**Hand-over after the visit to the van builder**

They need an electric window regulator for the driver's door of a small van: 100,000 a year, at a factory cost of 14 euros each, motor included.

The inner door panel is already tooled. It takes four M6 studs, with all seats in one plane. Seen from the cabin and measured from hole A:
- B is 164 mm to the right at the same height. It is an upright slot that gives its stud 10 mm up or down.
- C is 233.5 mm left and 99 mm up.
- D is 229.3 mm left and 22 mm down.

From A to 370 mm left of it, except round the holes, the panel is dished 25 mm toward the cabin.

A level channel under the glass stays as it is. Inside it is 15.6 mm wide and 7.6 mm deep, with a 10.6 mm opening toward the cabin. Its centre lies 41.6 mm behind the seats, and it runs from 110 mm left to 260 mm right of A. It must travel from 205 mm below A to 245 mm above.

The glass weighs 30 N and its seals drag with another 30 N. It should close within 4 seconds, and stay where it is with the power off. The glass is curved, so the channel rolls up to 8 degrees each way. The fitter must be able to tilt the shut glass 1.5 degrees each way to level it.

Supply is 12 V through a plug for two 2.8 x 0.8 mm blades. The switch is hold-to-run, so no pinch protection is asked for. Drivers will keep holding it: count on 25,000 cycles with a stall at each end, in a wet door, at -40 to 80 °C. The unit should weigh under 2.3 kg.

Our plant makes pressed-steel door hardware. Its presses take sheet up to 3 mm, and the line has no skilled fitters, so no piece may need filing or matching to fit.

**Design reasoning**

**Three points, one level line**

The glass must travel 450 mm, but the four fixings span only 121 mm in height. A cable regulator would be lighter. Its guide, though, has to be as long as the travel, so over 300 mm of it would stand beyond the fixings. A single arm fits the holes, but it holds the glass at one point, and that point runs along the channel as the arm swings. The weight then hangs beside it and tips the pane in its seals.

I choose crossed arms. A lift arm swings about a pivot 87 mm left of hole A, at the same height. An equalizer crosses it at mid-length, and the equalizer's front end runs in a level rail on the line through the pivot. With 160 mm from the cross joint to the pivot and to each of the three sliders, both glass sliders rise alike. The rear one moves on the upright line through the pivot.

The arm's length follows from the door. A 270 mm arm would stand at 65 degrees with the glass shut, with the sliders only 113 mm apart. At 320 mm it stands at 50 degrees and they are 206 mm apart. The channel's right end allows 337 mm, so 320 mm it is.

The rail is roll formed from 1.2 mm galvanised DX51D to the same inside section as the glass channel, so one slider serves all three places. For levelling, the rail turns 3.3 degrees each way on the stud at A. A tongue at its end meets two dimples in the plate as stops. The door's nut at slot B locks the setting.

**Ratio, teeth and stall**

I buy a 12 V gearmotor with a self-locking worm, a thermal breaker and the right blades; its order must still ask for sealing. It gives 2 Nm at 68 rpm and about 10 Nm at stall. Its ten-tooth pinion has an 8 mm pitch radius. An 80 mm sector would give 10:1, so 20 Nm / 0.32 m = 62 N at the glass, with almost nothing left for friction. A 150 mm sector would take 4.1 s. I take 139 teeth of module 1.6 to the full circle: 13.9:1 and 27.8 Nm / 0.32 m = 87 N with the arm level.

Stall sets the strength: 139 Nm at the arm and 10 Nm / 8 mm = 1,250 N at the teeth. The sector's ends carry untoothed lands that stop the pinion. The arm then stands 61.5 degrees above level, and the force at the glass is 139 / (0.32 x cos 61.5°) = 910 N, or 455 N on each slider. In the door the glass meets its frame earlier, at about 675 N. I size for 910 N.

Teeth on the arm itself would mean hardening a 430 mm pressing. To hold the cost, I put hardened steel only where the teeth are: a separate sector in 16MnCr5, 3 mm thick, which is the most our presses take. It is blanked, shaved and case hardened, and three spread 6 mm rivets hold it to the arm's tail.

The glass load acts 24 mm behind the pivot seat, so a stall can tip the sector backward along the pinion. The pinion reaches 4 mm past the sector. A small S235 guide stands 0.5 mm behind the sector's smooth rim, to stop it well before that. Its share of the load at stall is still to be worked out; past about 170 N it yields and must get wider.

**Arms that pass through each other's line**

In mid-travel the arms lie in one line, so the equalizer is two halves, one on each face of the lift arm. A separate shouldered pin would join them, but at 14 euros I don't want another headed piece and another riveting station. Instead, the front half has a 22 mm cup drawn in it. The cup passes through a 22.3 mm hole in the lift arm and is projection welded to the rear half. The joint carries 910 N / (22 x 2.5 mm) = 17 MPa. Its 12 mm ring weld also passes on 35 Nm, about 110 MPa in shear; its fatigue life is to be tested. The front half's platform and a ring bead on the rear half hold the lift arm between them, with 0.1 mm at each face.

All three arms are 2.5 mm S355 pressings in a cold-forming grade. The motor takes 0.55 kg of the 2.3 kg, so I get stiffness from raised panels and flanges instead of thickness. The lift arm steps back 6.5 mm to the cross joint and slants back again to its tip. Its tip and the rear half-arm end at the same level, and the channel passes 4 mm behind them.

At each tip a headed C10C ball pin is riveted in, and an acetal slider snaps onto the ball. The pin's 6 mm tail sees 455 N x 8 mm / 21.2 mm³ = 172 MPa, with no help from its shoulder.

**Plate, pivot and spring**

The base plate is drawn from 2 mm DC01. Its ears, the thin nut at A and the collar of the rail stud at B all end in one plane. The pivot turns in a collar drawn from the same sheet, with 3 mm of straight bore. At stall this takes the tooth force plus one and a half times the glass force: (1,330 + 1,365) N / (18 x 3 mm) = 50 MPa, greased.

A flat spiral spring gives back part of the glass's weight. Its strip is 2 x 12 mm, and it is wound 17 degrees at the top land and 124 degrees at the bottom one. With about 517 mm of active strip it gives 0.9 to 6.9 Nm. The highest nominal stress is 6 x 6,900 / (12 x 2²) = 863 MPa.

**Making and assembly**

At 100,000 a year each pressing pays for its own tools. The plate and the arms ask for one thickness per piece, and holes pierced after forming. Pins, rivets, pivot and rail stud are cold headed, and the sliders are moulded. The steel that we make up is zinc coated against the wet, except the spring, which is phosphated and oiled. I buy the gearmotor, its M5 screws, the M6 weld studs and the thin nut.

1. Weld the studs to plate and rail and the guide to the plate; plate the plate; fit the rail with its nut.
2. Grease the cross joint, put the cup through the lift arm and weld on the rear half.
3. Rivet on the sector and the ball pins; snap on the sliders.
4. Run the front slider into the rail's open end, which also brings the sector's rim between the plate and the guide's lip.
5. Put in the pivot and stake it; wind the spring and hook its tail.
6. Mesh the motor and drive three screws from behind. They lie outside the sector's sweep, so the motor comes off wherever it has stopped. But the worm goes with it, and the spring, with up to 6.9 Nm, or the glass can then swing the arms onto the mechanic's fingers. So safe removal of the motor is missed. Before release, the plate must get a lock that holds the sector wherever it has stopped, to be set before the screws come out. The model doesn't have this lock yet. Still to be worked out is how it grips at any angle of the swing, holds 6.9 Nm and stays within reach with the motor on. Clamping the rim against the guide won't do: 6.9 Nm / 0.106 m = 65 N, which at a greased friction of 0.1 on two faces takes 325 N, and that puts about 450 MPa into the guide's S235.

**Check against the brief**

- Travel: met. The lands allow 229 mm below A and 281 mm above, 510 mm in all.
- Closing time: 3.1 s at 68 rpm, a speed that the motor holds only up to 2 Nm; to be tested with the lifting.
- Lifting 60 N: to be tested. I estimate that friction leaves 55 N of the 87 N with the arm level, and the spring adds 14 N.
- Holding with the power off: by the worm; to be tested.
- Fixings: met, the studs within 0.1 mm of their places and all four seats in one plane. The rail stud uses 9.5 mm of its 10 mm.
- Room: met. The motor stands 21.5 mm into the 25 mm dish and ends about 335 mm left of A, and the sliders stay between 104 mm left, at full trim, and 242 mm right of A.
- Channel: met, with 0.15 mm of play at each face.
- Channel roll: met, 10 degrees each way.
- Levelling: met, about 1.9 degrees each way with the glass shut. At full trim the tilt drifts by about half a degree over the travel.
- Supply and blades: met, 12 V and two of 2.8 x 0.8 mm.
- Mass: estimated at 2.0 kg, to be weighed.
- 25,000 cycles with stalls: missed at the sector's flanks, see below. The other pieces, the wet, and -40 to 80 °C: to be tested.
- Cost of 14 euros: not costed, which must be done before release. The cup joint, the drawn collar, the small hardened sector and the common slider serve it.
- Plant: met for the sheet, none over 3 mm. No piece is meant to be filed or matched to fit, but the cross joint's 0.2 mm of float must still be reckoned against the sheet's thickness tolerance.

Some weak spots remain. Every stall twists the plate, because the load acts behind it and the studs hold it in front; its life depends on the door's stiffness, which I have assumed and the van builder must still give. The sector's flanks see an estimated 3,100 MPa at their worst point at stall, but case-hardened steel bears about 1,500 x 1.6 = 2,400 MPa. So the stall torque must fall to 6 Nm, or a second toothed sheet must share the load. Backlash may range from 0.1 to 0.6 mm with the centres 0.3 mm out. The spring gives under 2 Nm over the last 19 degrees at the top, the price of keeping its stress down. The sliders will creep a little if left stalled at 80 °C; how far is to be measured, and if they loosen they need a stiffer grade.

design.py (build123d, millimetres) builds the pieces and their assembly, and ends with product, the parts list, where each made piece names the folder of its shop programs. Its other words: bodies: what moves as one, the first standing still; joins: how the copies of a body hold; joints: a tree, each at 0 in the pose drawn; after: joints that move first; holds_by: the pair that keeps a setting, or hand, or load; stops: copies that meet at the end of a range; loops: pins that close a linkage; couples: gears, screws, belts and cables; springs: their two ends; order: each copy with the way it comes from, and how far; show: about six seconds of the product at work; stands: false if it is held, hung or bolted down; mounted: what a wall, door or bench holds; set: formed after fitting; hosted: borne by the machine named in part_of; part_of: the larger machine; carries: the load of its use; yearly: how many are made in a year; spec: the ratings, loads, sizes and flows of such a product.

FILE: design.py
"""Electric cross-arm window regulator.

The pieces lie in the plane of the base plate: x toward the motor, z toward the cabin, z = 0 behind the plate's floor.
Outlines are lists of corners (x, y, radius); a symmetric one lists one side. Holes are (x, y, diameter).
"""
from math import acos, asin, atan, cos, degrees, pi, radians, sin, tan

from build123d import *
from build123d.topology import topo_explore_connected_faces


# Linkage: the four links are equal, so both glass sliders rise alike once the rail points at the pivot
LINK = 160  # cross joint to the pivot and to each slider
RAIL_ANGLE, RAIL_OFF = 18.3, 5  # the rail's line passes this far beside the pivot
ARM_ANGLE = 9.8
SWING = (-33.9, 73.3)  # of the lift arm, from glass down to glass up, where the sector's lands meet the pinion
PIVOT_HEIGHT = 119.3
PLAY, FLOAT = 0.15, 0.1  # at each running face, and at each thrust face of pivot and cross joint

# Pivot and spring
HEAD_D, SLOT_ANGLE = 15, 68
JOURNAL_D, PIVOT_FLANGE, TENON = 18, (22, 1.5), (11, 8)  # the oblong tenon enters the arm only with the slot right
PIVOT_TAIL = (16, 1.2)  # a tail is the diameter and height of an upset end
SPRING_T, LEG_FROM, LEG_TO = 2, -5.5, 7
SPRING_W, SPRING_Z, PRELOAD = 12, 4.3, 90  # strip width, its level, and the degrees that it is wound as drawn
SLOT_W, SPRING_TOP = SPRING_T + 2 * PLAY, SPRING_Z + SPRING_W
COILS = [(110, 2.5), (92, 9.95), *((180, r) for r in (11, 12.6, 14.2, 15.9, 17.4, 19.4, 20.8, 25)), (150, 26)]  # angle, radius
TAIL_BEND, TAIL_END = (-60, 6), 49.5

# Base plate
PLATE_T, BEAD_H, BEAD_R = 2, 1, 1  # thickness, and the inside radius of beads, seat and collar
BOSS_Z, DECK_Z, WAIST_Z, RIM_Z = -3.5, 2.8, 6, 8  # levels of its rear face
NUT_AF, NUT_H = 10, 3  # ISO 4035 M6
SEAT_Z = RIM_Z + PLATE_T + NUT_H  # the door panel lies here at all four studs, and is dished clear of spring and motor
EAR_Z = SEAT_Z - PLATE_T
PLATE_EDGE = [(-104.5, -44, 13), (20, -46.5, 200), (183, -46.5, 7), (183, -14, 1.5), (172, -13, 3), (168, -16.5, 1.5),
              (144, 8, 8), (144, 55.5, 8), (125.5, 87, 9.5), (103, 65, 40), (58, 41, 60), (14, 41, 100), (-32, 43, 38)]
TRAY = [(-31.5, -31.5, 31), (91, -31.5, 8), (102, -41, 8), (138, -41, 8), (154, -27.5, 10), (159, -19.5, 12), (230, 45, 3),
        (230, 55, 3), (103.5, 55, 6), (76, 31.5, 8), (-31.5, 31.5, 31)]
DECK = [(84, -90, 3), (230, -90, 3), (230, 90, 3), (112, 90, 3), (112, 32, 6), (87, 20, 30), (87, -14, 8), (84, -19, 6)]
UPPER_RIM = [(14, RIM_Z), (24, WAIST_Z), (101, WAIST_Z), (110, EAR_Z)]  # x, level
LOWER_RIM = [(-10, RIM_Z), (20, WAIST_Z), (156, WAIST_Z), (166, EAR_Z)]
BOSS_R, BEARING_R, BEARING_TOP = 14.5, JOURNAL_D / 2 + 0.1, 2.5  # the pivot's seat, and the collar that is drawn up from it
FLOOR_BEADS = [(34.5, 0, 90, 30), (31.5, 45, 45, 16), (31.5, -45, -45, 16), (24, 135, 135, 6), (24, -135, -135, 6)]  # radius, angle, direction, length
RIM_BEADS = [(45, 180, 180, 11), (48.5, 225, 225, 16)]
EAR_STUDS, STUD_D, STUD_L = [(124.5, 73), (173, -38)], 6, 16  # M6 weld studs
STUD_HEAD, STUD_HOLE = (10, 1.5), 6.2  # the head is projection welded behind the sheet
SIGHT_HOLES = [(67, 0, 7.5), (-61, -24.5, 7.5)]
HOOK_X, HOOK_W, HOOK_TOP = 39.5, 19, 19
HOOK_EDGE = [(-HOOK_W / 2, -1, 0), (HOOK_W / 2, -1, 0), (HOOK_W / 2, SPRING_Z, 0), (6, HOOK_TOP, 1.5), (-6, HOOK_TOP, 1.5), (-HOOK_W / 2, SPRING_Z, 0)]
HOOK_SLOT = [(-SPRING_T / 2, SPRING_Z - PLAY), (3, SPRING_Z - PLAY), (3, HOOK_TOP + 1), (0.4, HOOK_TOP + 1),
             (0.4, SPRING_TOP + 0.3), (-SPRING_T / 2, SPRING_TOP + 0.3)]  # the spring presses its tail under a lip
WINDOW, HOOK_WINDOW = (25, 9, 29.5), (HOOK_X + 10, 23, 23)  # x, length, width
WINDOW_R, RELIEF_R = 2, 4.5  # the two corners beside the pivot, under the spring, are rounder

# Rail; places are measured along it from the pivot
RAIL_T, RAIL_W, RAIL_R, RAIL_FROM = 1.2, 18, 2.3, -337.5
RAIL_H, RAIL_GAP, RAIL_TO = 10, 10.6, -60  # depth, gap between the lips, inner end
TONGUE_TO, TONGUE_W = -52.5, 10  # its back runs on as a tongue, under a slot in the plate
STOP_X, STOP_SLOT, STOP_H = -54, (6.5, 14), 1.4  # the slot cuts two dimples in half, and the tongue swings between them
CORNER_STUD, RAIL_STUD, COLLAR_D = -86.5, -250.5, 9
RAIL_SET = degrees(atan(RAIL_OFF / -CORNER_STUD))  # turned so far on its corner stud, the rail points at the pivot and the glass runs level
THREAD_L, UNDERCUT_D, UNDERCUT_L = 12, 4.7, 1.5  # the undercut lets the door's nut run down to the rail stud's collar

# Arms
ARM_T, PANEL_H, JOGGLE, WALL_SLOPE = 2.5, 3, 6.5, 50  # depths
PANEL_Z = BOSS_Z - FLOAT  # levels of the front faces
TAIL_Z = PANEL_Z - PANEL_H
CROSS_Z = PANEL_Z - JOGGLE
REAR_Z = CROSS_Z - PANEL_H - ARM_T - 1.5  # the rear half-arm and the lift arm's tip: nothing stands behind them but the glass sliders
PLATFORM_Z = CROSS_Z + FLOAT + ARM_T
WEB_Z = PLATFORM_Z + 1.5
CUP_D, TIGHT_R, RING_R = 22, 1.5, (9.3, 18)  # journal, restruck inside radius and ring bead of the cross joint
LIFT_SIDE = [(-176, 26, 80), (-309, 9.5, 10), (-327.5, 7, 2)]
LIFT_TAIL = [(42, -26, 12), (54, -54, 8), (76, -54, 8), (78, -31, 8), (103, -20, 8), (103, 18, 20), (96, 37, 8), (82, 37, 8),
             (66, 26, 12)]  # it fans out to spread the sector's rivets
LIFT_PANEL = [(52, 11.5, 5), (-112, 18, 300), (-165, 16.5, 60), (-305, 2, 1.9)]
PANEL_TILT = (-112, -2.5)  # x, angle: the panel's outline falls with the arm
LIFT_SLANT = (-185, -300)  # between these the arm slants back to its tip
LIFT_GROOVE, LIFT_DISH = (-68, 72, 16), (-280, 275, 57)  # x, length, width
LIFT_HOLES = [(26.5, 0, 8), (-249, 0, 8)]
FRONT_EDGE = [(16, 11.5, 6), (4, 20, 10), (-168, 10, 4)]
FRONT_WEB = [(40, 15, 3), (-5, 15, 200), (-145, 6.2, 100), (-190, 6.2, 3)]  # between its upright flanges
FRONT_PLATFORM, FLANGE_H = (21.5, 80, 37), 2.5
FRONT_HOLES = [(-38, 0, 6), (-56.5, 0, 8), (-74, 0, 7.5)]
REAR_EDGE = [(167, 9, 6), (32, 16, 30), (10, 24, 23), (-24, 24, 23.5)]
REAR_RIB = [(147, 3.7, 3.4), (48, 8.5, 8)]
REAR_HOLES = [(74, 0, 6), (131, 0, 6)]

# Gears
MODULE, PRESSURE, SECTOR_Z, SECTOR_TEETH = 1.6, 20, 139, 43
PINION_Z, SHIFT, STUB, BACKLASH = 10, 0.4, 0.8, 0.3  # the pinion's addendum is cut to STUB modules, for a broad tip
RATIO, MOTOR_X = SECTOR_Z / PINION_Z, MODULE * (SECTOR_Z + PINION_Z) / 2
TIP_R, TOOTHED = MODULE * (SECTOR_Z / 2 - SHIFT + 1), SECTOR_TEETH * 360 / SECTOR_Z
SECTOR_T, SECTOR_ANGLE = PANEL_H, -29.5  # the sector's middle, from the lift arm's tail
SECTOR_EDGE = [(135, 20, 0), (115, 55, 0), (114.5, 60, 4), (108.5, 66, 8), (103.5, 69.5, 3), (97.5, 68.3, 5), (89, 70.5, 3), (80, 60, 0)]  # radius, angle, corner
BAND_W, BAND_R = 45, 111  # the inner edge nests on the next blank
SECTOR_HOLES = [(89, 58, 7.5), (89, -54, 7.5)]  # radius, angle, diameter
RIVETS, RIVET_D, RIVET_HEAD, RIVET_TAIL = [(87, 27), (92, -6), (65, -43)], 6, 10, (9, 2)

# The guide reaches behind the sector beside the pinion, and keeps it in mesh at stall. Its places are radii from the pivot
GUIDE_T, GUIDE_W, GUIDE_CORNER, GUIDE_ANGLE = 2.5, 14, 4, -9.5
GUIDE_NOSE, GUIDE_GAP, GUIDE_LIP, GUIDE_LEAN = 106, 0.5, 12, 10  # the lip leans, so that only its nose meets the sector, inside the teeth
GUIDE_END, GUIDE_PILOT = 137, (130.5, 0, 4)

# Sliders snap on ball pins and swivel with the curved glass. The glass channel has the section of the rail
SLIDER_W, SLIDER_H = (size - 2 * (RAIL_T + PLAY) for size in (RAIL_W, RAIL_H))
SLIDER_END = [(9, 5.6, 2.5), (6.5, SLIDER_W / 2, 4)]  # tapered to find the channel
SLIDER_TOP = RIM_Z - RAIL_T - PLAY - WEB_Z  # above the arm
BALL_D, BALL_Z, BALL_TOP, PIN_D, PIN_END = 10, 8, 11.8, 8.5, 6
SEAT_D, MOUTH_D, VENT_D = 10.1, 9.6, 6
CORE_X, CORE_L, CORE_W, CORE_H = 6.9, 10, 1.3, 5  # two slots core out its ends
SLIT_W = 3  # the slit mouth spreads for the ball, and the channel then keeps it shut
PIN_TAIL = (7.5, 1.2)

# Gearmotor, about its pinion
WHEEL_R, WORM_Y, WORM_X, HOUSING_X, COLLAR_X, CAN_X, CAN_L, CAN_D = 31, 30.7, -18, 26.5, 43, 54, 64.5, 39
WORM_Z, LID_Z, CAN_FLATS, FLANGE_T = 18, 29, 31, 2  # depths
FOOT_Z = DECK_Z + PLATE_T
SCREWS = [(0, 40.5), (28, -24), (19, -32)]  # all lie outside the sector's sweep, so the motor comes off wherever it has stopped
REST, LOBE = (-28, -24), (-19, -32)  # the teeth press this foot onto the plate
FOOT_EDGE = [(10, -26, 0), (18.5, -39.5, 5.5), (36.5, -24, 5.5), (24, -13, 0)]
CAN_SCREWS = (WORM_Y - 24, WORM_Y + 24)
SPIGOT_D, SHAFT_D, SHAFT_TOP, SCREW_D, SCREW_L, TAPPED = 22, 10, 22, 5, 12, 14
SOCKET = (18, 53.5, 22)
SOCKET_DEPTH, BLADE_PITCH = 12, 6

# Blocks of the press tools: from x, to x, width
PLATE_BLOCK, LIFT_BLOCK, FRONT_BLOCK, REAR_BLOCK = (-115, 205, 140), (-345, 120, 130), (-180, 30, 60), (-40, 180, 76)

UP = (Align.CENTER, Align.CENTER, Align.MIN)
DOWN = (Align.CENTER, Align.CENTER, Align.MAX)
ONWARD = (Align.MIN, Align.CENTER, Align.MIN)
ON_RAIL = Rot(Z=RAIL_ANGLE) * Pos(Y=-RAIL_OFF)
ON_SECTOR = Rot(Z=-SECTOR_ANGLE)
ON_STOPS = ON_RAIL * Pos(X=CORNER_STUD) * Rot(Z=RAIL_SET) * Pos(X=STOP_X - CORNER_STUD)


def polar(r, angle):
    return r * cos(radians(angle)), r * sin(radians(angle))


def xy(place):
    return place.position.X, place.position.Y


def mirrored(side):
    return [*side, *((x, -y, r) for x, y, r in reversed(side))]


def rounded(corners):
    with BuildSketch() as face:
        Polygon(*(c[:2] for c in corners), align=None)
        for x, y, r in corners:
            if r:
                fillet(face.vertices().sort_by_distance((x, y))[0], r)
    return face.sketch


def oblong(x, length, width):
    with BuildSketch() as face, Locations((x, 0)):
        SlotOverall(length, width)
    return face.sketch


def disc(radius):
    return Face(Wire.make_circle(radius))


def turned(profile):
    """A solid of revolution from (radius, z) points."""
    with BuildPart() as body:
        with BuildSketch(Plane.XZ):
            Polygon((0, profile[0][1]), *profile, (0, profile[-1][1]), align=None)
        revolve(axis=Axis.Z)
    return body.part


def pierce(holes):
    for x, y, d in holes:
        with Locations((x, y)):
            Cylinder(d / 2, 60, mode=Mode.SUBTRACT)


# A pressing is the sheet between two tool faces. Each *_form(skin) is a block whose top lies skin behind the sheet's front.
def block(x0, x1, width, top):
    return Solid.make_box(x1 - x0, width, top + 30, Plane((x0, -width / 2, -30)))


def emboss(flat, z, height, slope, skin=0):
    """Brings the outline flat to level z. Its walls run over height (negative if it is sunk) at slope."""
    way, run = (1 if height > 0 else -1), abs(height) / tan(radians(slope))
    with BuildPart() as body:
        with BuildSketch(Plane.XY.offset(-abs(height))):
            add(flat)
            offset(amount=run - way * skin * tan(radians(slope / 2)))
        extrude(amount=abs(height), taper=90 - slope)
        if height < 0:
            mirror(about=Plane.XY, mode=Mode.REPLACE)
    return Pos(Z=z - skin) * body.part


def blend(form, t, skin, radius):
    """Rounds the creases of a tool face, so that a sheet of thickness t bends to that inside radius."""
    for hollow, r in ((True, radius + skin), (False, radius + t - skin)):
        part, box, creases = form.part, form.part.bounding_box(), []
        for edge in part.edges():
            p = edge @ 0.5
            if min(p.X - box.min.X, box.max.X - p.X, p.Y - box.min.Y, box.max.Y - p.Y) > 0.01:
                normals = [Face(f).normal_at(p) for f in topo_explore_connected_faces(edge, part)]
                crease = normals[0] - normals[-1]
                if crease.length > 0.05 and part.is_inside(p + crease.normalized() * 0.05) == hollow:
                    creases.append(edge)
        if creases:
            fillet(creases, r)


def pressing(form, edge, t):
    with BuildPart() as sheet:
        extrude(rounded(edge), amount=25, both=True)
        add(form(0), mode=Mode.INTERSECT)
        add(form(t), mode=Mode.SUBTRACT)
    return sheet.part


def rim_side(levels, width, skin):
    """One side of the plate's rim, with its ramps."""
    above = [(-150, RIM_Z + PLATE_T, 0), *((x, z + PLATE_T, 5) for x, z in levels), (240, SEAT_Z, 0), (240, 50, 0), (-150, 50, 0)]
    with BuildPart() as side:
        with BuildSketch(Plane.XZ):
            with Locations((PLATE_BLOCK[0], 0)):
                Rectangle(PLATE_BLOCK[1] - PLATE_BLOCK[0], 60, align=(Align.MIN, Align.CENTER))
            with BuildSketch(mode=Mode.SUBTRACT):
                add(rounded(above))
                if skin:
                    offset(amount=skin)
        extrude(amount=width, dir=(0, 1, 0))
    return side.part


def plate_form(skin):
    with BuildPart() as floor:  # with the motor's deck
        add(block(*PLATE_BLOCK, PLATE_T - skin))
        add(emboss(rounded(DECK), FOOT_Z, DECK_Z + 1, 45, skin))
        add(block(*PLATE_BLOCK, 30), mode=Mode.INTERSECT)
        blend(floor, PLATE_T, skin, 2)
    with BuildPart() as form:
        add([rim_side(UPPER_RIM, 105, skin), rim_side(LOWER_RIM, -PLATE_BLOCK[2] / 2, skin)])
        add(emboss(rounded(TRAY), PLATE_T - 0.5, -14, 70, skin), mode=Mode.SUBTRACT)
        add(floor.part)
        blend(form, PLATE_T, skin, PLATE_T)
        add(emboss(disc(BOSS_R), BOSS_Z + PLATE_T, BOSS_Z - 0.5, 55, skin), mode=Mode.SUBTRACT)
        with Locations(*(ON_STOPS * Pos(Y=side * STOP_SLOT[1] / 2) for side in (-1, 1))):
            add(emboss(disc(0.8), RIM_Z + PLATE_T - STOP_H, -STOP_H - 0.2, 45, skin), mode=Mode.SUBTRACT)
        for beads, level in ((FLOOR_BEADS, PLATE_T), (RIM_BEADS, RIM_Z + PLATE_T)):
            add([Pos(polar(r, angle)) * Rot(Z=way) * emboss(oblong(0, length, 2), level + BEAD_H, BEAD_H + 0.2, 35, skin) for r, angle, way, length in beads])
        blend(form, PLATE_T, skin, BEAD_R)
        with Locations((0, 0, BEARING_TOP)):
            Cylinder(BEARING_R + PLATE_T - skin, 10, align=DOWN)
        fillet(form.edges(Select.NEW), BEAD_R + skin)
    return form.part


def hook_tab():
    """The tab that is bent up out of the plate's window for the spring."""
    t, far = PLATE_T, HOOK_X + 2 * PLATE_T
    section = rounded([(HOOK_X - 2, 0, 0), (far, 0, 2 * t), (far, HOOK_TOP, 0), (far - t, HOOK_TOP, 0), (far - t, t, t), (HOOK_X - 2, t, 0)])
    with BuildPart() as tab:
        extrude(Plane.XZ * section, amount=HOOK_W, both=True)
        extrude(Plane.YZ * rounded(HOOK_EDGE), amount=2 * HOOK_X, mode=Mode.INTERSECT)
    return tab.part


def window(x, length, width, near_r=WINDOW_R):
    return rounded(mirrored([(x + length / 2, width / 2, WINDOW_R), (x - length / 2, width / 2, near_r)]))


def plate_windows():
    with BuildSketch() as windows:
        add(window(*WINDOW, RELIEF_R))
        with Locations(ON_STOPS):
            RectangleRounded(*STOP_SLOT, 0.8)
    return windows.sketch


PLATE_PIERCED = [(MOTOR_X, 0, SPIGOT_D + 0.2), (*xy(ON_RAIL * Pos(X=CORNER_STUD)), 6.6), *SIGHT_HOLES,
                 *((x, y, STUD_HOLE) for x, y in EAR_STUDS), *((MOTOR_X + x, y, 5.8) for x, y in SCREWS)]


def make_base_plate():
    with BuildPart() as plate:
        add(pressing(plate_form, PLATE_EDGE, PLATE_T))
        pierce(PLATE_PIERCED)
        extrude(plate_windows() + window(*HOOK_WINDOW), amount=30, both=True, mode=Mode.SUBTRACT)
        add(hook_tab())
        with BuildSketch(Plane.YZ.offset(HOOK_X)):
            Polygon(*HOOK_SLOT, align=None)
        extrude(amount=3 * PLATE_T, mode=Mode.SUBTRACT)
    return plate.part


def channel(width, z0, z1, grow=0):
    """The room inside the rail, or its outside."""
    side = [(width / 2 + grow, z0 - grow, RAIL_T + grow), (width / 2 + grow, z1 + grow, RAIL_R + grow)]
    return rounded([*side, *((-y, z, r) for y, z, r in reversed(side))])


def make_rail():
    back = RIM_Z - RAIL_T
    room = (RAIL_W - 2 * RAIL_T, RIM_Z - RAIL_H + RAIL_T, back)
    with BuildPart() as rail:
        with BuildSketch(Plane.YZ.offset(RAIL_FROM)):
            add(channel(*room, RAIL_T))
            add(channel(*room), mode=Mode.SUBTRACT)
            with Locations((0, RIM_Z - RAIL_H)):
                Rectangle(RAIL_GAP, RAIL_H, mode=Mode.SUBTRACT)
        extrude(amount=RAIL_TO - RAIL_FROM)
        with Locations((RAIL_TO, 0, back)):
            Box(TONGUE_TO - RAIL_TO, TONGUE_W, RAIL_T, align=ONWARD)
        pierce([(CORNER_STUD, 0, STUD_HOLE)])
    return rail.part


def lift_level(rise, skin):
    """The lift arm's flanges (rise 0) or its panel: joggled back round the cross joint, then slanting back to the tip."""
    x0, x1, width = LIFT_BLOCK
    cross, tip = CROSS_Z - PANEL_H + rise - skin, REAR_Z + rise - skin
    side = rounded([(x0, -30, 0), (x1, -30, 0), (x1, cross, 0), (LIFT_SLANT[0], cross, 200), (LIFT_SLANT[1], tip, 200), (x0, tip, 0)])
    with BuildPart() as level:
        add(block(*LIFT_BLOCK, TAIL_Z + rise - skin))
        add(emboss(oblong(*LIFT_DISH), REAR_Z + rise - 0.5, REAR_Z - TAIL_Z - 1, 20, skin), mode=Mode.SUBTRACT)
        extrude(Plane.XZ * side, amount=width / 2, both=True)
        blend(level, ARM_T, skin, 6)
    return level.part


def lift_form(skin):
    x, angle = PANEL_TILT
    panel = emboss(rounded(mirrored(LIFT_PANEL)), PANEL_Z + 0.2, 12, WALL_SLOPE, skin)
    with BuildPart() as form:
        add(lift_level(PANEL_H, skin))
        add(panel.rotate(Axis((x, 0, PANEL_Z), (0, 1, 0)), angle), mode=Mode.INTERSECT)
        add(lift_level(0, skin))
        blend(form, ARM_T, skin, ARM_T)
        add(emboss(oblong(*LIFT_GROOVE), PANEL_Z - 2, -2.5, 35, skin), mode=Mode.SUBTRACT)
        add(Pos(X=-LINK) * emboss(disc(9.5), CROSS_Z - 1.5, -1.8, 18, skin), mode=Mode.SUBTRACT)  # grease dish round the cup
        blend(form, ARM_T, skin, ARM_T)
    return form.part


def tenon_hole():
    with BuildSketch() as hole:
        Rectangle(*TENON, rotation=SLOT_ANGLE - ARM_ANGLE)
    return hole.sketch


LIFT_EDGE = mirrored(LIFT_SIDE) + LIFT_TAIL
LIFT_PIERCED = [(-LINK, 0, CUP_D + 2 * PLAY), (-2 * LINK, 0, PIN_END), *LIFT_HOLES, *((x, y, RIVET_D) for x, y in RIVETS)]


def make_lift_arm():
    with BuildPart() as arm:
        add(pressing(lift_form, LIFT_EDGE, ARM_T))
        pierce(LIFT_PIERCED)
        extrude(tenon_hole(), amount=30, both=True, mode=Mode.SUBTRACT)
    return arm.part


def front_form(skin):
    with BuildPart() as web:  # its platform bears on the lift arm
        add(block(*FRONT_BLOCK, WEB_Z - skin))
        add(emboss(oblong(*FRONT_PLATFORM), PLATFORM_Z, -2, 25, skin), mode=Mode.SUBTRACT)
        blend(web, ARM_T, skin, 3)
    with BuildPart() as form:
        add(block(*FRONT_BLOCK, WEB_Z + 7 - skin))
        add(emboss(rounded(mirrored(FRONT_WEB)), PLATFORM_Z - 0.4, -10, 88, skin), mode=Mode.SUBTRACT)
        add(web.part)
        blend(form, ARM_T, skin, TIGHT_R)
        with Locations((0, 0, REAR_Z + ARM_T - skin)):
            Cylinder(CUP_D / 2 - ARM_T + skin, 10, align=UP, mode=Mode.SUBTRACT)
        blend(form, ARM_T, skin, TIGHT_R)
    return form.part


FRONT_PIERCED = [(-LINK, 0, PIN_END), *FRONT_HOLES]


def make_front_half_arm():
    with BuildPart() as arm:
        add(pressing(front_form, mirrored(FRONT_EDGE), ARM_T))
        split(bisect_by=Plane.XY.offset(WEB_Z + FLANGE_H), keep=Keep.BOTTOM)
        pierce(FRONT_PIERCED)
    return arm.part

def rear_form(skin):
    crest = CROSS_Z - ARM_T - FLOAT  # the ring bead bears behind the lift arm
    with BuildPart() as form:
        add(block(*REAR_BLOCK, REAR_Z - skin))
        add(emboss(rounded(mirrored(REAR_RIB)), REAR_Z + PANEL_H, PANEL_H + 0.5, WALL_SLOPE, skin))
        add(emboss(disc(RING_R[1]), crest, crest - REAR_Z + 0.5, WALL_SLOPE, skin))
        add(emboss(disc(RING_R[0]), REAR_Z, REAR_Z - crest - 0.5, WALL_SLOPE, skin), mode=Mode.SUBTRACT)
        blend(form, ARM_T, skin, ARM_T)
    return form.part


REAR_PIERCED = [(LINK, 0, PIN_END), *REAR_HOLES]


def make_rear_half_arm():
    with BuildPart() as arm:
        add(pressing(rear_form, mirrored(REAR_EDGE), ARM_T))
        pierce(REAR_PIERCED)
    return arm.part


def flank(teeth, shift, angle, side, addendum=1):
    """Root, middle and tip of one involute flank of the tooth that stands at angle."""
    a, spots = radians(PRESSURE), []
    for r in (MODULE * (teeth / 2 + shift + k) for k in (-1.25, -0.3, addendum)):
        b = acos(min(MODULE * teeth / 2 * cos(a) / r, 1))
        half = (pi / 2 + 2 * shift * tan(a) - BACKLASH / 2 / MODULE) / teeth + tan(a) - a - tan(b) + b
        spots.append(Vector(polar(r, angle + side * degrees(half))))
    return spots


def tooth_gap():
    """One gap of the sector, on the x axis."""
    root, _, tip = flank(SECTOR_Z, -SHIFT, 180 / SECTOR_Z, -1)
    mouth = 2 * tip - root  # straight flanks, within 0.05 of the involute
    return rounded(mirrored([(mouth.X, mouth.Y, 0), (root.X, root.Y, 0.45)]))


SECTOR_RIVETS = [xy(ON_SECTOR * Pos(x, y)) for x, y in RIVETS]
SECTOR_PIERCED = [(*polar(r, angle), d) for r, angle, d in SECTOR_HOLES]


def make_sector():
    with BuildPart() as sector:
        with BuildSketch():
            add(rounded(mirrored([(*polar(r, angle), corner) for r, angle, corner in SECTOR_EDGE])))
            with BuildSketch(mode=Mode.SUBTRACT):  # the teeth stand lower than the lands at the ends
                Polygon((0, 0), polar(300, -TOOTHED / 2), polar(300, TOOTHED / 2), align=None)
                Circle(TIP_R, mode=Mode.SUBTRACT)
            with PolarLocations(0, SECTOR_TEETH + 1, -TOOTHED / 2, TOOTHED, endpoint=True):
                add(tooth_gap(), mode=Mode.SUBTRACT)
            with Locations((-BAND_W, 0)):
                Circle(BAND_R, mode=Mode.SUBTRACT)
        extrude(amount=SECTOR_T)
        pierce(SECTOR_PIERCED)
        with Locations(*((x, y, SECTOR_T) for x, y in SECTOR_RIVETS)):
            CounterSinkHole(RIVET_D / 2, RIVET_HEAD / 2, counter_sink_angle=90)
    return sector.part


def guide_path():
    """The strip's centre line: foot, wall and lip."""
    nose = Vector(GUIDE_NOSE, TAIL_Z - GUIDE_GAP) - Vector(polar(GUIDE_T / 2, 90 - GUIDE_LEAN))
    heel, foot = nose + polar(GUIDE_LIP, -GUIDE_LEAN), DECK_Z - GUIDE_T / 2
    with BuildLine() as path:
        FilletPolyline((GUIDE_END, foot), (heel.X + (foot - heel.Y) * tan(radians(GUIDE_LEAN)), foot), heel, nose, radius=1.5 * GUIDE_T)
    return path.wire()


def make_sector_guide():
    with BuildPart() as guide:
        with BuildSketch(Plane.YZ.offset(GUIDE_END)), Locations((0, DECK_Z - GUIDE_T / 2)):
            Rectangle(GUIDE_W, GUIDE_T)
        sweep(path=Plane.XZ * guide_path())
        corners = guide.edges().filter_by(lambda edge: abs(edge.length - GUIDE_T) < 0.01).sort_by(Axis.X)
        fillet(corners[:2] + corners[-2:], GUIDE_CORNER)
        pierce([GUIDE_PILOT])
    return guide.part


def upset(size, z):
    """The head that riveting leaves under level z."""
    d, h = size
    with BuildPart() as head:
        with Locations((0, 0, z)):
            Cylinder(d / 2, h, align=DOWN)
        fillet(head.edges().sort_by(Axis.Z)[0], h / 2)
    return head.part


RIVET = [(RIVET_D / 2, SECTOR_T - (RIVET_HEAD - RIVET_D) / 2), (RIVET_HEAD / 2 - 0.2, SECTOR_T - 0.2), (RIVET_HEAD / 2 - 0.2, SECTOR_T)]


def make_sector_rivet():
    with BuildPart() as rivet:
        add(turned([(RIVET_D / 2, -ARM_T), *RIVET]))
        add(upset(RIVET_TAIL, -ARM_T))
    return rivet.part


def ball_pin(tail_d, tail_l):
    """The slider pin with a tail of that size."""
    with BuildPart() as pin:
        with Locations((0, 0, BALL_Z)):
            Sphere(BALL_D / 2)
        split(bisect_by=Plane.XY.offset(BALL_TOP), keep=Keep.BOTTOM)
        Cylinder(PIN_D / 2, BALL_Z, align=UP)
        Cylinder(tail_d / 2, tail_l, align=DOWN)
    return pin.part


def make_slider_pin():
    with BuildPart() as pin:
        add(ball_pin(PIN_END, ARM_T))
        add(upset(PIN_TAIL, -ARM_T))
    return pin.part


def slider_hollows():
    """The ball snaps into its seat through a mouth with a lead-in, and the air leaves at the top."""
    foot = SLIDER_TOP - SLIDER_H
    with BuildPart() as room:
        with Locations((0, 0, BALL_Z)):
            Sphere(SEAT_D / 2)
        add(turned([(MOUTH_D / 2 + 0.4, foot), (MOUTH_D / 2, foot + 0.9), (MOUTH_D / 2, BALL_Z), (VENT_D / 2, BALL_Z), (VENT_D / 2, SLIDER_TOP)]))
        with PolarLocations(CORE_X, 2):
            add(emboss(oblong(0, CORE_L, CORE_W), foot + CORE_H, CORE_H, 89), rotation=(0, 0, 90))
        with BuildSketch(Plane.XY.offset(foot)):
            Rectangle(2 * CORE_X, SLIT_W)
        extrude(amount=CORE_H, taper=1)
    return room.part


def make_slider():
    with BuildPart() as slider:
        with BuildSketch(Plane.XY.offset(SLIDER_TOP - SLIDER_H)):
            add(rounded(mirrored([*SLIDER_END, *((-x, y, r) for x, y, r in reversed(SLIDER_END))])))
        extrude(amount=SLIDER_H, dir=(0, 0, 1))
        fillet(slider.edges().group_by(Axis.Z)[-1], RAIL_R)
        fillet(slider.edges().group_by(Axis.Z)[0], RAIL_T)
        add(slider_hollows(), mode=Mode.SUBTRACT)
    return slider.part


HEAD_Z = BEARING_TOP + FLOAT + PIVOT_FLANGE[1]
PIVOT = [(JOURNAL_D / 2, PANEL_Z), (JOURNAL_D / 2, BEARING_TOP + FLOAT), (PIVOT_FLANGE[0] / 2, BEARING_TOP + FLOAT), (PIVOT_FLANGE[0] / 2, HEAD_Z),
         (HEAD_D / 2, HEAD_Z), (HEAD_D / 2, SPRING_TOP - 0.6), (HEAD_D / 2 - 0.6, SPRING_TOP)]


def pivot_stem(tenon, length):
    """The pivot with a tenon of that size and length, which carries the spring's torque into the lift arm."""
    with BuildPart() as pivot:
        add(turned(PIVOT))
        with Locations((0, 0, PANEL_Z)):
            Box(*tenon, length, align=DOWN)
        with Locations((0, 0, SPRING_Z)):
            Box(2 * HEAD_D, SLOT_W, SPRING_W, align=UP, mode=Mode.SUBTRACT)
    return pivot.part


def make_pivot():
    with BuildPart() as pivot:
        add(pivot_stem(TENON, ARM_T))
        add(upset(PIVOT_TAIL, PANEL_Z - ARM_T))
    return pivot.part


def spring_path():
    """The strip's centre line, from the inner leg to the tail on the x axis."""
    with BuildLine() as path:
        last = Line(polar(LEG_FROM, SLOT_ANGLE), polar(LEG_TO, SLOT_ANGLE))
        for angle, r in COILS:
            last = JernArc(last @ 1, last % 1, r, angle)
        angle, r = TAIL_BEND
        rise = -(last @ 1).Y - r * (1 - cos(radians(angle)))
        last = PolarLine(last @ 1, rise / (last % 1).Y, direction=last % 1)
        last = JernArc(last @ 1, last % 1, r, angle)
        Line(last @ 1, (TAIL_END, 0))
    return path.wire()


def make_spiral_spring():
    with BuildPart() as spring:
        with BuildSketch():
            trace(spring_path(), SPRING_T)
        extrude(amount=SPRING_W, dir=(0, 0, 1))
    return spring.part


COLLAR_H, ROLL_R = SEAT_Z - RIM_Z, (STUD_D - 0.65) / 2
STUD_TIP = COLLAR_H + THREAD_L
COLLAR = [(COLLAR_D / 2, 0), (COLLAR_D / 2, COLLAR_H)]


def make_rail_stud():
    undercut = [(UNDERCUT_D / 2, COLLAR_H), (UNDERCUT_D / 2, COLLAR_H + UNDERCUT_L)]
    return turned([*COLLAR, *undercut, (STUD_D / 2, COLLAR_H + UNDERCUT_L), (STUD_D / 2, STUD_TIP - 0.4), (ROLL_R, STUD_TIP)])  # M6


def make_weld_stud():
    d, h = STUD_HEAD
    return turned([(d / 2, -h), (d / 2, 0), (STUD_D / 2, 0), (STUD_D / 2, STUD_L - 0.6), (STUD_D / 2 - 0.6, STUD_L)])


def make_nut():
    with BuildPart() as nut:
        with BuildSketch():
            RegularPolygon(NUT_AF / 2, 6, major_radius=False)
        extrude(amount=NUT_H)
        add(turned([(NUT_AF / 2, 0), (5.8, 0.5), (5.8, NUT_H - 0.5), (NUT_AF / 2, NUT_H)]), mode=Mode.INTERSECT)
        pierce([(0, 0, STUD_D)])
    return nut.part


def pan_head(d, height):
    with BuildPart() as head:
        Cylinder(d / 2, height, align=UP)
        fillet(head.edges().sort_by(Axis.Z)[-1], height / 2)
        with Locations((0, 0, height)), PolarLocations(0, 2, angular_range=180):
            Box(d / 2, d / 9, height, mode=Mode.SUBTRACT)
    return head.part


def make_motor_screw():
    with BuildPart() as screw:
        add(turned([(SCREW_D / 2, -SCREW_L), (SCREW_D / 2, 0), (4.75, 0), (4.75, 0.4), (4.3, 1.1), (3.2, 2.1), (1.9, 2.75)]))
        with BuildSketch(Plane.XY.offset(0.6)):  # socket for a 3 mm key
            RegularPolygon(1.5, 6, major_radius=False)
        extrude(amount=3, mode=Mode.SUBTRACT)
    return screw.part


# The gearmotor is bought as a unit: only its outside is drawn
def across_worm(x):
    return Plane((x, WORM_Y, WORM_Z), x_dir=(0, 1, 0), z_dir=(1, 0, 0))


def can_section(grow):
    with BuildSketch() as section:
        Circle(CAN_D / 2 + grow)
        Rectangle(2 * CAN_D, CAN_FLATS + 2 * grow, mode=Mode.INTERSECT)
        fillet(section.vertices(), 7)
    return section.sketch


def make_gear_case():
    floor = FOOT_Z + 1.5
    with BuildPart() as case:
        extrude(across_worm(HOUSING_X) * can_section(-0.5), amount=CAN_X - HOUSING_X)  # brush housing
        chamfer(case.faces().sort_by(Axis.X)[0].edges(), 2.5)
        extrude(across_worm(COLLAR_X) * can_section(0), amount=CAN_X - COLLAR_X)  # its collar for the can
        with Locations((0, 0, floor)):  # wheel chamber, its cover's seam and hub
            Cylinder(WHEEL_R, LID_Z - floor - 2, align=UP)
        add(turned([(WHEEL_R - 0.7, LID_Z - 2), (WHEEL_R - 0.7, LID_Z - 0.8), (WHEEL_R - 1.5, LID_Z), (5, LID_Z), (5, LID_Z + 1.2)]))
        with Locations((0, 0, LID_Z + 0.2)):
            Cylinder(3, 1, align=UP, mode=Mode.SUBTRACT)
        with BuildSketch(Plane.XY.offset(floor)):  # feet
            add(rounded(FOOT_EDGE))
            mirror(about=Plane.YZ)
            with Locations(SCREWS[0]):
                SlotCenterPoint((0, -4), (0, 0), 11)
        extrude(amount=14)
        with Locations(*((x, y, FOOT_Z) for x, y in (*SCREWS, REST))):
            Cylinder(4.5, 16.5, align=UP)
        with Locations((*LOBE, floor + 12)):
            Cylinder(2, 2, align=UP, mode=Mode.SUBTRACT)
        add(turned([(SPIGOT_D / 2 - 0.5, DECK_Z), (SPIGOT_D / 2, DECK_Z + 0.5), (SPIGOT_D / 2, floor)]))  # spigot with a lead-in
        add(across_worm(WORM_X).location * turned([(6.2, -14.5), (7.2, -13.5), (7.2, 0), (6.6, 0), (6.6, HOUSING_X - WORM_X)]))  # worm tube
        with Locations((WORM_X, WORM_Y + 4.5, WORM_Z)):  # its ribs
            Box(HOUSING_X - WORM_X + 1, 1.5, 8.5, align=ONWARD)
            Box(1.5, 12, 8.5, align=(Align.MIN, Align.MAX, Align.MIN))
        with Locations((1, WORM_Y + 1, WORM_Z)):
            Box(11, 6, 9.5, align=UP)
        web = rounded([(8.5, 20, 0), (HOUSING_X + 4, 10, 0), (HOUSING_X + 4, 48, 0), (8.5, 48, 8)])
        extrude(Pos(Z=WORM_Z) * web, amount=3.5, both=True)
        for x, y, size in ((20.5, 44.5, (11, 5.5, 9)), (48.5, 47.5, (5, 5, 12.5))):  # the plug's latch and the socket's catch
            with Locations((x, y, WORM_Z)):
                Box(*size, align=UP)
        for y, length in zip(CAN_SCREWS, (13, 11)):  # lugs for the can's screws
            with BuildSketch(across_worm(CAN_X)), Locations(((y - WORM_Y) * 0.85, 0)):
                RectangleRounded(15, 10, 3)
            extrude(amount=-length)
        with Locations(Location((CAN_X, CAN_SCREWS[0], WORM_Z), (0, 90, 0))):  # the tip of one screw stands out
            Cylinder(2, 18, align=DOWN)
        with BuildSketch(Plane.YZ.offset(SOCKET[0])), Locations(SOCKET[1:]):  # two-pole socket
            RectangleRounded(10, 15, 2)
        extrude(amount=25)
        with Locations(SOCKET):
            with Locations((3, 0), (8, 0)):
                Box(1.5, 9, 17)
            Box(2 * SOCKET_DEPTH, 6.5, 12, mode=Mode.SUBTRACT)
            with Locations((18, 0, 7.5)):
                Cylinder(1, 2, mode=Mode.SUBTRACT)
        with Locations(*((x, y, FOOT_Z) for x, y in SCREWS)):
            Cylinder(SCREW_D / 2, TAPPED, align=UP, mode=Mode.SUBTRACT)
        with Locations(*((x, y, FOOT_Z) for x, y in (*SCREWS, REST))):
            Cylinder(1.7, 20, align=UP, mode=Mode.SUBTRACT)
        Cylinder(SHAFT_D / 2 + 0.03, SHAFT_TOP + PLAY, align=UP, mode=Mode.SUBTRACT)
    return case.part


def make_motor_can():
    with BuildPart() as can:
        extrude(across_worm(CAN_X) * can_section(0), amount=CAN_L)
        fillet(can.faces().sort_by(Axis.X)[-1].edges(), 6.5)
        with BuildSketch(across_worm(CAN_X)):
            add(can_section(1))
            SlotCenterToCenter(CAN_SCREWS[1] - CAN_SCREWS[0], 8)
        extrude(amount=FLANGE_T)
        add(across_worm(CAN_X + CAN_L).location * turned([(11, 0), (11, 6), (10, 7.5), (9, 7.5), (6.5, 13.5), (5, 14.8)]))  # bearing boss
        with Locations(*(Location((CAN_X + FLANGE_T, y, WORM_Z), (0, 90, 0)) for y in CAN_SCREWS)):
            add(pan_head(7, 2.6))
    return can.part


def make_terminal():
    with BuildPart() as blade:
        Box(9, 2.8, 0.8, align=(Align.MAX, Align.CENTER, Align.CENTER))  # DIN 46244 tab 2.8 x 0.8
    return blade.part


def make_pinion():
    pitch, end = 360 / PINION_Z, TAIL_Z - 4
    with BuildPart() as pinion:
        with BuildSketch(Plane.XY.offset(end)):
            with BuildLine():
                for k in range(PINION_Z):
                    rising, falling, following = (flank(PINION_Z, SHIFT, n * pitch, side, STUB) for n, side in ((k, -1), (k, 1), (k + 1, -1)))
                    ThreePointArc(*rising)
                    Line(rising[2], falling[2])
                    ThreePointArc(*falling)
                    Line(falling[0], following[0])
            make_face()
        extrude(amount=DECK_Z - PLAY - end)
        Cylinder(SHAFT_D / 2, SHAFT_TOP, align=UP)
    return pinion.part


def linkage(swing, level=RAIL_SET):
    """The equalizer's angle, and its slider's place along the rail, when the lift arm and the rail have swung so far."""
    rail = RAIL_ANGLE + level
    stud = (Rot(Z=-level) * Pos(CORNER_STUD, -RAIL_OFF)).position  # along and across the rail
    arm = radians(rail - ARM_ANGLE - swing)
    equalizer = asin(sin(arm) - stud.Y / LINK)
    return rail + degrees(equalizer), CORNER_STUD - stud.X - LINK * (cos(arm) + cos(equalizer))


CROSS_ANGLE, SLIDER_X = linkage(0, 0)
UNIT = Pos(Z=PIVOT_HEIGHT) * Rot(X=90)
ARM = UNIT * Rot(Z=ARM_ANGLE)
CROSS = ARM * Pos(X=-LINK) * Rot(Z=CROSS_ANGLE - ARM_ANGLE)
RAIL = UNIT * ON_RAIL
MOTOR = UNIT * Pos(X=MOTOR_X)
TIPS = [CROSS * Pos(-LINK, 0, WEB_Z) * Rot(Z=RAIL_ANGLE - CROSS_ANGLE),
        ARM * Pos(-2 * LINK, 0, REAR_Z - ARM_T) * Rot(Z=RAIL_ANGLE - ARM_ANGLE) * Rot(X=180),
        CROSS * Pos(LINK, 0, REAR_Z - ARM_T) * Rot(Z=RAIL_ANGLE - CROSS_ANGLE) * Rot(X=180)]
MESH = 180 + 180 / PINION_Z - (ARM_ANGLE + SECTOR_ANGLE) * RATIO

if __name__ == "__main__":
    stud, rivet, pin, slider = make_weld_stud(), make_sector_rivet(), make_slider_pin(), make_slider()
    screw, terminal = make_motor_screw(), make_terminal()
    assembly = Compound(children=[
        UNIT * make_base_plate(),  # Base plate-1
        *[UNIT * Pos(x, y, EAR_Z) * stud for x, y in EAR_STUDS],  # Ear stud
        UNIT * Rot(Z=GUIDE_ANGLE) * make_sector_guide(),  # Sector guide-1
        RAIL * make_rail(),  # Rail-1
        RAIL * Pos(CORNER_STUD, 0, RIM_Z - RAIL_T) * stud,  # Corner stud-1
        RAIL * Pos(CORNER_STUD, 0, RIM_Z + PLATE_T) * Rot(Z=-RAIL_ANGLE) * make_nut(),  # Nut-1
        RAIL * Pos(RAIL_STUD, 0, RIM_Z) * make_rail_stud(),  # Rail stud-1
        ARM * make_lift_arm(),  # Lift arm-1
        ARM * Pos(Z=TAIL_Z) * Rot(Z=SECTOR_ANGLE) * make_sector(),  # Sector-1
        *[ARM * Pos(x, y, TAIL_Z) * rivet for x, y in RIVETS],  # Sector rivet
        UNIT * Rot(Z=SLOT_ANGLE) * make_pivot(),  # Pivot-1
        UNIT * Pos(Z=SPRING_Z) * make_spiral_spring(),  # Spiral spring-1
        CROSS * make_front_half_arm(),  # Front half-arm-1
        CROSS * make_rear_half_arm(),  # Rear half-arm-1
        *[tip * pin for tip in TIPS],  # Slider pin
        *[tip * slider for tip in TIPS],  # Slider
        MOTOR * make_gear_case(),  # Gear case-1
        MOTOR * make_motor_can(),  # Motor can-1
        MOTOR * Pos(SOCKET) * Pos(SOCKET_DEPTH, 0, BLADE_PITCH / 2) * terminal,  # Up terminal-1
        MOTOR * Pos(SOCKET) * Pos(SOCKET_DEPTH, 0, -BLADE_PITCH / 2) * terminal,  # Down terminal-1
        MOTOR * Rot(Z=MESH) * make_pinion(),  # Pinion-1
        *[MOTOR * Pos(x, y, DECK_Z) * Rot(X=180) * screw for x, y in SCREWS],  # Motor screw, thread lock
    ])


def at(place, x=0, y=0, z=0):
    return list((place * Pos(x, y, z)).position)


def way(angle, length=1):
    x, z = polar(length, angle)
    return [x, 0, z]


def swing(angle, seconds):
    """The rail is set level, and the motor runs until the lift arm has swung to angle. The glass sliders stay in line, as in their channel."""
    sliders = {"lift slider.turn": RAIL_SET - angle, "rear slider.turn": RAIL_SET + CROSS_ANGLE - linkage(angle)[0]}
    return {"move": {"motor": angle * RATIO, **LEVEL, **sliders}, "seconds": seconds, "steady": True}


LEVEL = {"level": RAIL_SET}
SWIVEL = [-10, 10]  # a slider tilts so far on its ball, and turns all round
FRONT, BACK = [0, -1, 0], [0, 1, 0]
GEARMOTOR = "window lift gearmotor 12 V 22 W, self-locking worm, with thermal breaker and suppression chokes"
WELD_STUD = {"bought": f"projection weld stud M{STUD_D} x {STUD_L} with a ring under its head, class 8.8", "material": "steel",
             "threads": [{"male": True, "d": STUD_D, "pitch": 1, "from": [0, 0, 2], "to": [0, 0, STUD_L]}]}
GLASS_N, RATED_NM, STALL_NM = 60, 2, 10  # weight and seal friction of the glass; the gearmotor's torque at 68 rpm, and at stall
DOOR_STUDS = ["Ear stud-1", "Ear stud-2", "Corner stud-1", "Rail stud-1"]
RIVET_COPIES, SCREW_COPIES = ([f"{name}-{n}" for n in (1, 2, 3)] for name in ("Sector rivet", "Motor screw, thread lock"))

product = {
    "name": "Electric cross-arm car window regulator",
    "yearly": 100000,
    "part_of": "car door",
    "stands": False,
    "mounted": DOOR_STUDS,  # they pass through the door panel, which lies at SEAT_Z

    "pieces": {
        "Base plate": {"folder": "base_plate", "material": "steel DC01", "finish": "#d8dadc zinc steel"},
        "Sector guide": {"folder": "sector_guide", "material": "mild steel S235", "finish": "#d8dadc zinc steel"},
        "Rail": {"folder": "rail", "material": "galvanised steel DX51D", "finish": "galvanised steel"},
        "Rail stud": {"folder": "rail_stud", "material": "bolt steel 23MnB4", "finish": "#a8965a zinc steel",  # class 8.8, like the other three
                      "threads": [{"male": True, "d": STUD_D, "pitch": 1, "from": [0, 0, COLLAR_H + UNDERCUT_L], "to": [0, 0, STUD_TIP]}]},
        # The three arms are S355MC, the cold-forming grade
        "Lift arm": {"folder": "lift_arm", "material": "structural steel S355", "finish": "#b4b5aa zinc steel"},
        "Sector": {"folder": "sector", "material": "case-hardening steel 16MnCr5", "finish": "#c4c1b4 zinc steel"},
        "Sector rivet": {"folder": "sector_rivet", "material": "cold-heading steel C10C", "finish": "zinc steel", "set": True},
        "Pivot": {"folder": "pivot", "material": "cold-heading steel C10C", "finish": "zinc steel", "set": True},
        "Spiral spring": {"folder": "spiral_spring", "material": "spring steel", "finish": "blackened steel"},
        "Front half-arm": {"folder": "front_half_arm", "material": "structural steel S355", "finish": "#cfd0cd zinc steel"},
        "Rear half-arm": {"folder": "rear_half_arm", "material": "structural steel S355", "finish": "#b2b3af zinc steel"},
        "Slider pin": {"folder": "slider_pin", "material": "cold-heading steel C10C", "finish": "#8c7f6c zinc steel", "set": True},
        "Slider": {"folder": "slider", "material": "acetal (POM)", "finish": "#d5cdb0 plastic"},
        "Ear stud": {**WELD_STUD, "finish": "zinc steel", "hosted": True},  # its nut belongs to the door
        "Corner stud": {**WELD_STUD, "finish": "#b8986a zinc steel"},
        "Nut": {"bought": f"ISO4035 M{STUD_D}", "finish": "zinc steel"},
        "Motor screw, thread lock": {"bought": f"ISO7380 M{SCREW_D}x{SCREW_L}", "finish": "zinc steel"},
        "Gear case": {"bought": GEARMOTOR, "material": "PBT-GF30", "finish": "#262426 plastic", "grams": 170,
                      "threads": [{"male": False, "d": SCREW_D, "pitch": 0.8, "from": [x, y, FOOT_Z], "to": [x, y, FOOT_Z + TAPPED]} for x, y in SCREWS]},
        "Motor can": {"bought": GEARMOTOR, "material": "steel", "finish": "zinc steel", "grams": 350},
        "Up terminal": {"bought": GEARMOTOR, "material": "brass", "finish": "brass"},
        "Down terminal": {"bought": GEARMOTOR, "material": "brass", "finish": "brass"},
        "Pinion": {"bought": GEARMOTOR, "material": "hardened steel", "finish": "steel", "grams": 30},
    },
    "bodies": {
        "frame": ["Base plate-1"],
        "rail": ["Rail-1", "Rail stud-1", "Corner stud-1", "Nut-1"],
        "pinion": ["Pinion-1"],
        "lift arm": ["Lift arm-1", "Sector-1", *RIVET_COPIES, "Pivot-1", "Slider pin-2"],
        "equalizer": ["Front half-arm-1", "Rear half-arm-1", "Slider pin-1", "Slider pin-3"],
        "rail slider": ["Slider-1"],
        "lift slider": ["Slider-2"],
        "rear slider": ["Slider-3"],
    },
    "joins": [
        # All welds are ring projection welds, drawn with the ring melted down
        *([stud, sheet, "weld"] for stud, sheet in zip(DOOR_STUDS, ("Base plate-1", "Base plate-1", "Rail-1", "Rail-1"))),
        ["Sector guide-1", "Base plate-1", "weld"],  # round its pilot hole, by which the jig holds it: 8 across and 1.5 wide
        ["Front half-arm-1", "Rear half-arm-1", "weld"],  # through the zinc, under the cup's floor: 12 across and 2 wide
        *([rivet, piece, "stake"] for rivet in RIVET_COPIES for piece in ("Lift arm-1", "Sector-1")),
        ["Pivot-1", "Lift arm-1", "stake"],
        ["Slider pin-1", "Front half-arm-1", "stake"], ["Slider pin-2", "Lift arm-1", "stake"], ["Slider pin-3", "Rear half-arm-1", "stake"],
    ],
    "joints": [
        {"name": "motor", "type": "hinge", "on": "frame", "moves": "pinion", "at": at(MOTOR), "axis": BACK,
         "range": [angle * RATIO for angle in SWING], "holds_by": ["Pinion-1", "Gear case-1"],  # the worm locks itself
         "after": LEVEL},
        {"name": "lift", "type": "hinge", "on": "frame", "moves": "lift arm", "at": at(UNIT), "axis": FRONT, "range": list(SWING), "after": LEVEL},
        {"name": "cross", "type": "hinge", "on": "lift arm", "moves": "equalizer", "at": at(CROSS, z=CROSS_Z), "axis": FRONT,
         "range": [linkage(angle)[0] - CROSS_ANGLE - angle for angle in reversed(SWING)], "after": LEVEL},
        {"name": "level", "type": "hinge", "on": "frame", "moves": "rail", "at": at(RAIL, CORNER_STUD, 0, RIM_Z), "axis": FRONT,
         "range": [0, 2 * RAIL_SET], "holds_by": ["Nut-1", "Base plate-1"]},  # by friction, which the fitter overcomes; then the door's nuts lock it
        {"name": "rail", "type": "slide", "on": "rail", "moves": "rail slider", "at": at(TIPS[0]), "axis": way(RAIL_ANGLE),
         "range": [linkage(angle)[1] - SLIDER_X for angle in (RAIL_ANGLE + RAIL_SET - ARM_ANGLE, SWING[1])], "after": LEVEL},
        {"name": "lift slider", "type": "ball", "on": "lift arm", "moves": "lift slider", "at": at(TIPS[1], z=BALL_Z), "axis": FRONT, "range": SWIVEL},
        {"name": "rear slider", "type": "ball", "on": "equalizer", "moves": "rear slider", "at": at(TIPS[2], z=BALL_Z), "axis": FRONT, "range": SWIVEL},
    ],
    "loops": [{"between": ["equalizer", "rail slider"], "type": "ball", "at": at(TIPS[0], z=BALL_Z), "axis": FRONT}],
    "couples": [{"follows": "lift", "drive": "motor", "ratio": 1 / RATIO, "between": ["Sector-1", "Pinion-1"]}],
    "stops": [{"joint": "motor", "at": angle * RATIO, "between": ["Sector-1", "Pinion-1"]} for angle in SWING]
             + [{"joint": "level", "at": angle, "between": ["Rail-1", "Base plate-1"]} for angle in (0, 2 * RAIL_SET)],
    "springs": [{"copy": "Spiral spring-1", "from": ["lift arm", at(UNIT, *polar(LEG_FROM, SLOT_ANGLE), SPRING_Z + SPRING_W / 2)],
                 "to": ["frame", at(UNIT, TAIL_END, 0, SPRING_Z + SPRING_W / 2)]}],
    "order": [
        {"group": "rail", "steps": [
            {"put": ["Rail-1"]},
            {"put": ["Rail stud-1"], "from": FRONT, "travel": 10},
            {"put": ["Corner stud-1"], "from": BACK, "travel": 30}]},
        {"group": "linkage", "steps": [
            {"put": ["Lift arm-1"]},
            {"put": ["Front half-arm-1"], "from": FRONT, "travel": 20},  # the arms come plated, and the dish round the cup is filled with grease
            {"put": ["Rear half-arm-1"], "from": BACK, "travel": 20},
            {"put": ["Sector-1"], "from": FRONT, "travel": 20},
            {"put": RIVET_COPIES, "from": FRONT, "travel": 20},
            {"put": ["Slider pin-1"], "from": FRONT, "travel": 20},
            {"put": ["Slider pin-2", "Slider pin-3"], "from": BACK, "travel": 20},
            {"put": ["Slider-1"], "from": FRONT, "travel": 20},  # the sliders are greased and snapped on
            {"put": ["Slider-2", "Slider-3"], "from": BACK, "travel": 20}]},
        {"put": ["Base plate-1"]},
        {"put": ["Ear stud-1", "Ear stud-2", "Sector guide-1"], "from": BACK, "travel": 40},  # the plate is plated with them
        {"put": ["@rail"], "from": BACK, "travel": 35},
        {"put": ["Nut-1"], "from": FRONT, "travel": 20},
        {"put": ["@linkage"], "path": [way(RAIL_ANGLE, -34), [0, 40, 0]]},  # its slider enters the rail's open end, and the sector passes under its guide
        {"put": ["Pivot-1"], "from": FRONT, "travel": 30},  # collar, seat, teeth and the sector's back are greased first
        {"put": ["Spiral spring-1"], "path": [way(SLOT_ANGLE, 1.7), [0, -20, 0]]},  # a fixture winds it, and holds the arm until the motor is on
        {"put": ["Gear case-1", "Motor can-1", "Up terminal-1", "Down terminal-1", "Pinion-1"], "from": FRONT, "travel": 40},
        {"put": SCREW_COPIES, "from": BACK, "travel": 35},
    ],
    "show": [swing(0, 0.4), swing(70, 2), swing(-32, 3), swing(0, 1)],
    "carries": [{"on": ["Slider-2", "Slider-3"], "newtons": GLASS_N, "way": way(RAIL_ANGLE + RAIL_SET + 90)}],  # downward in the door
    "spec": {
        "volts": 12, "watts": 22, "use": "vehicle", "celsius": [-40, 80],  # 22 W at the shaft at most; it draws 5.6 A at 68 rpm
        "mates": [[stud, "M6"] for stud in DOOR_STUDS],
        "work": [{"drive": "motor", "by": "motor", "out": "lift", "travel": SWING[1] - SWING[0], "newtons": GLASS_N * 2 * LINK, "rated": RATED_NM * 1000}],
        "loads": [{"joint": "motor", "newton_metres": STALL_NM}],
    },
}
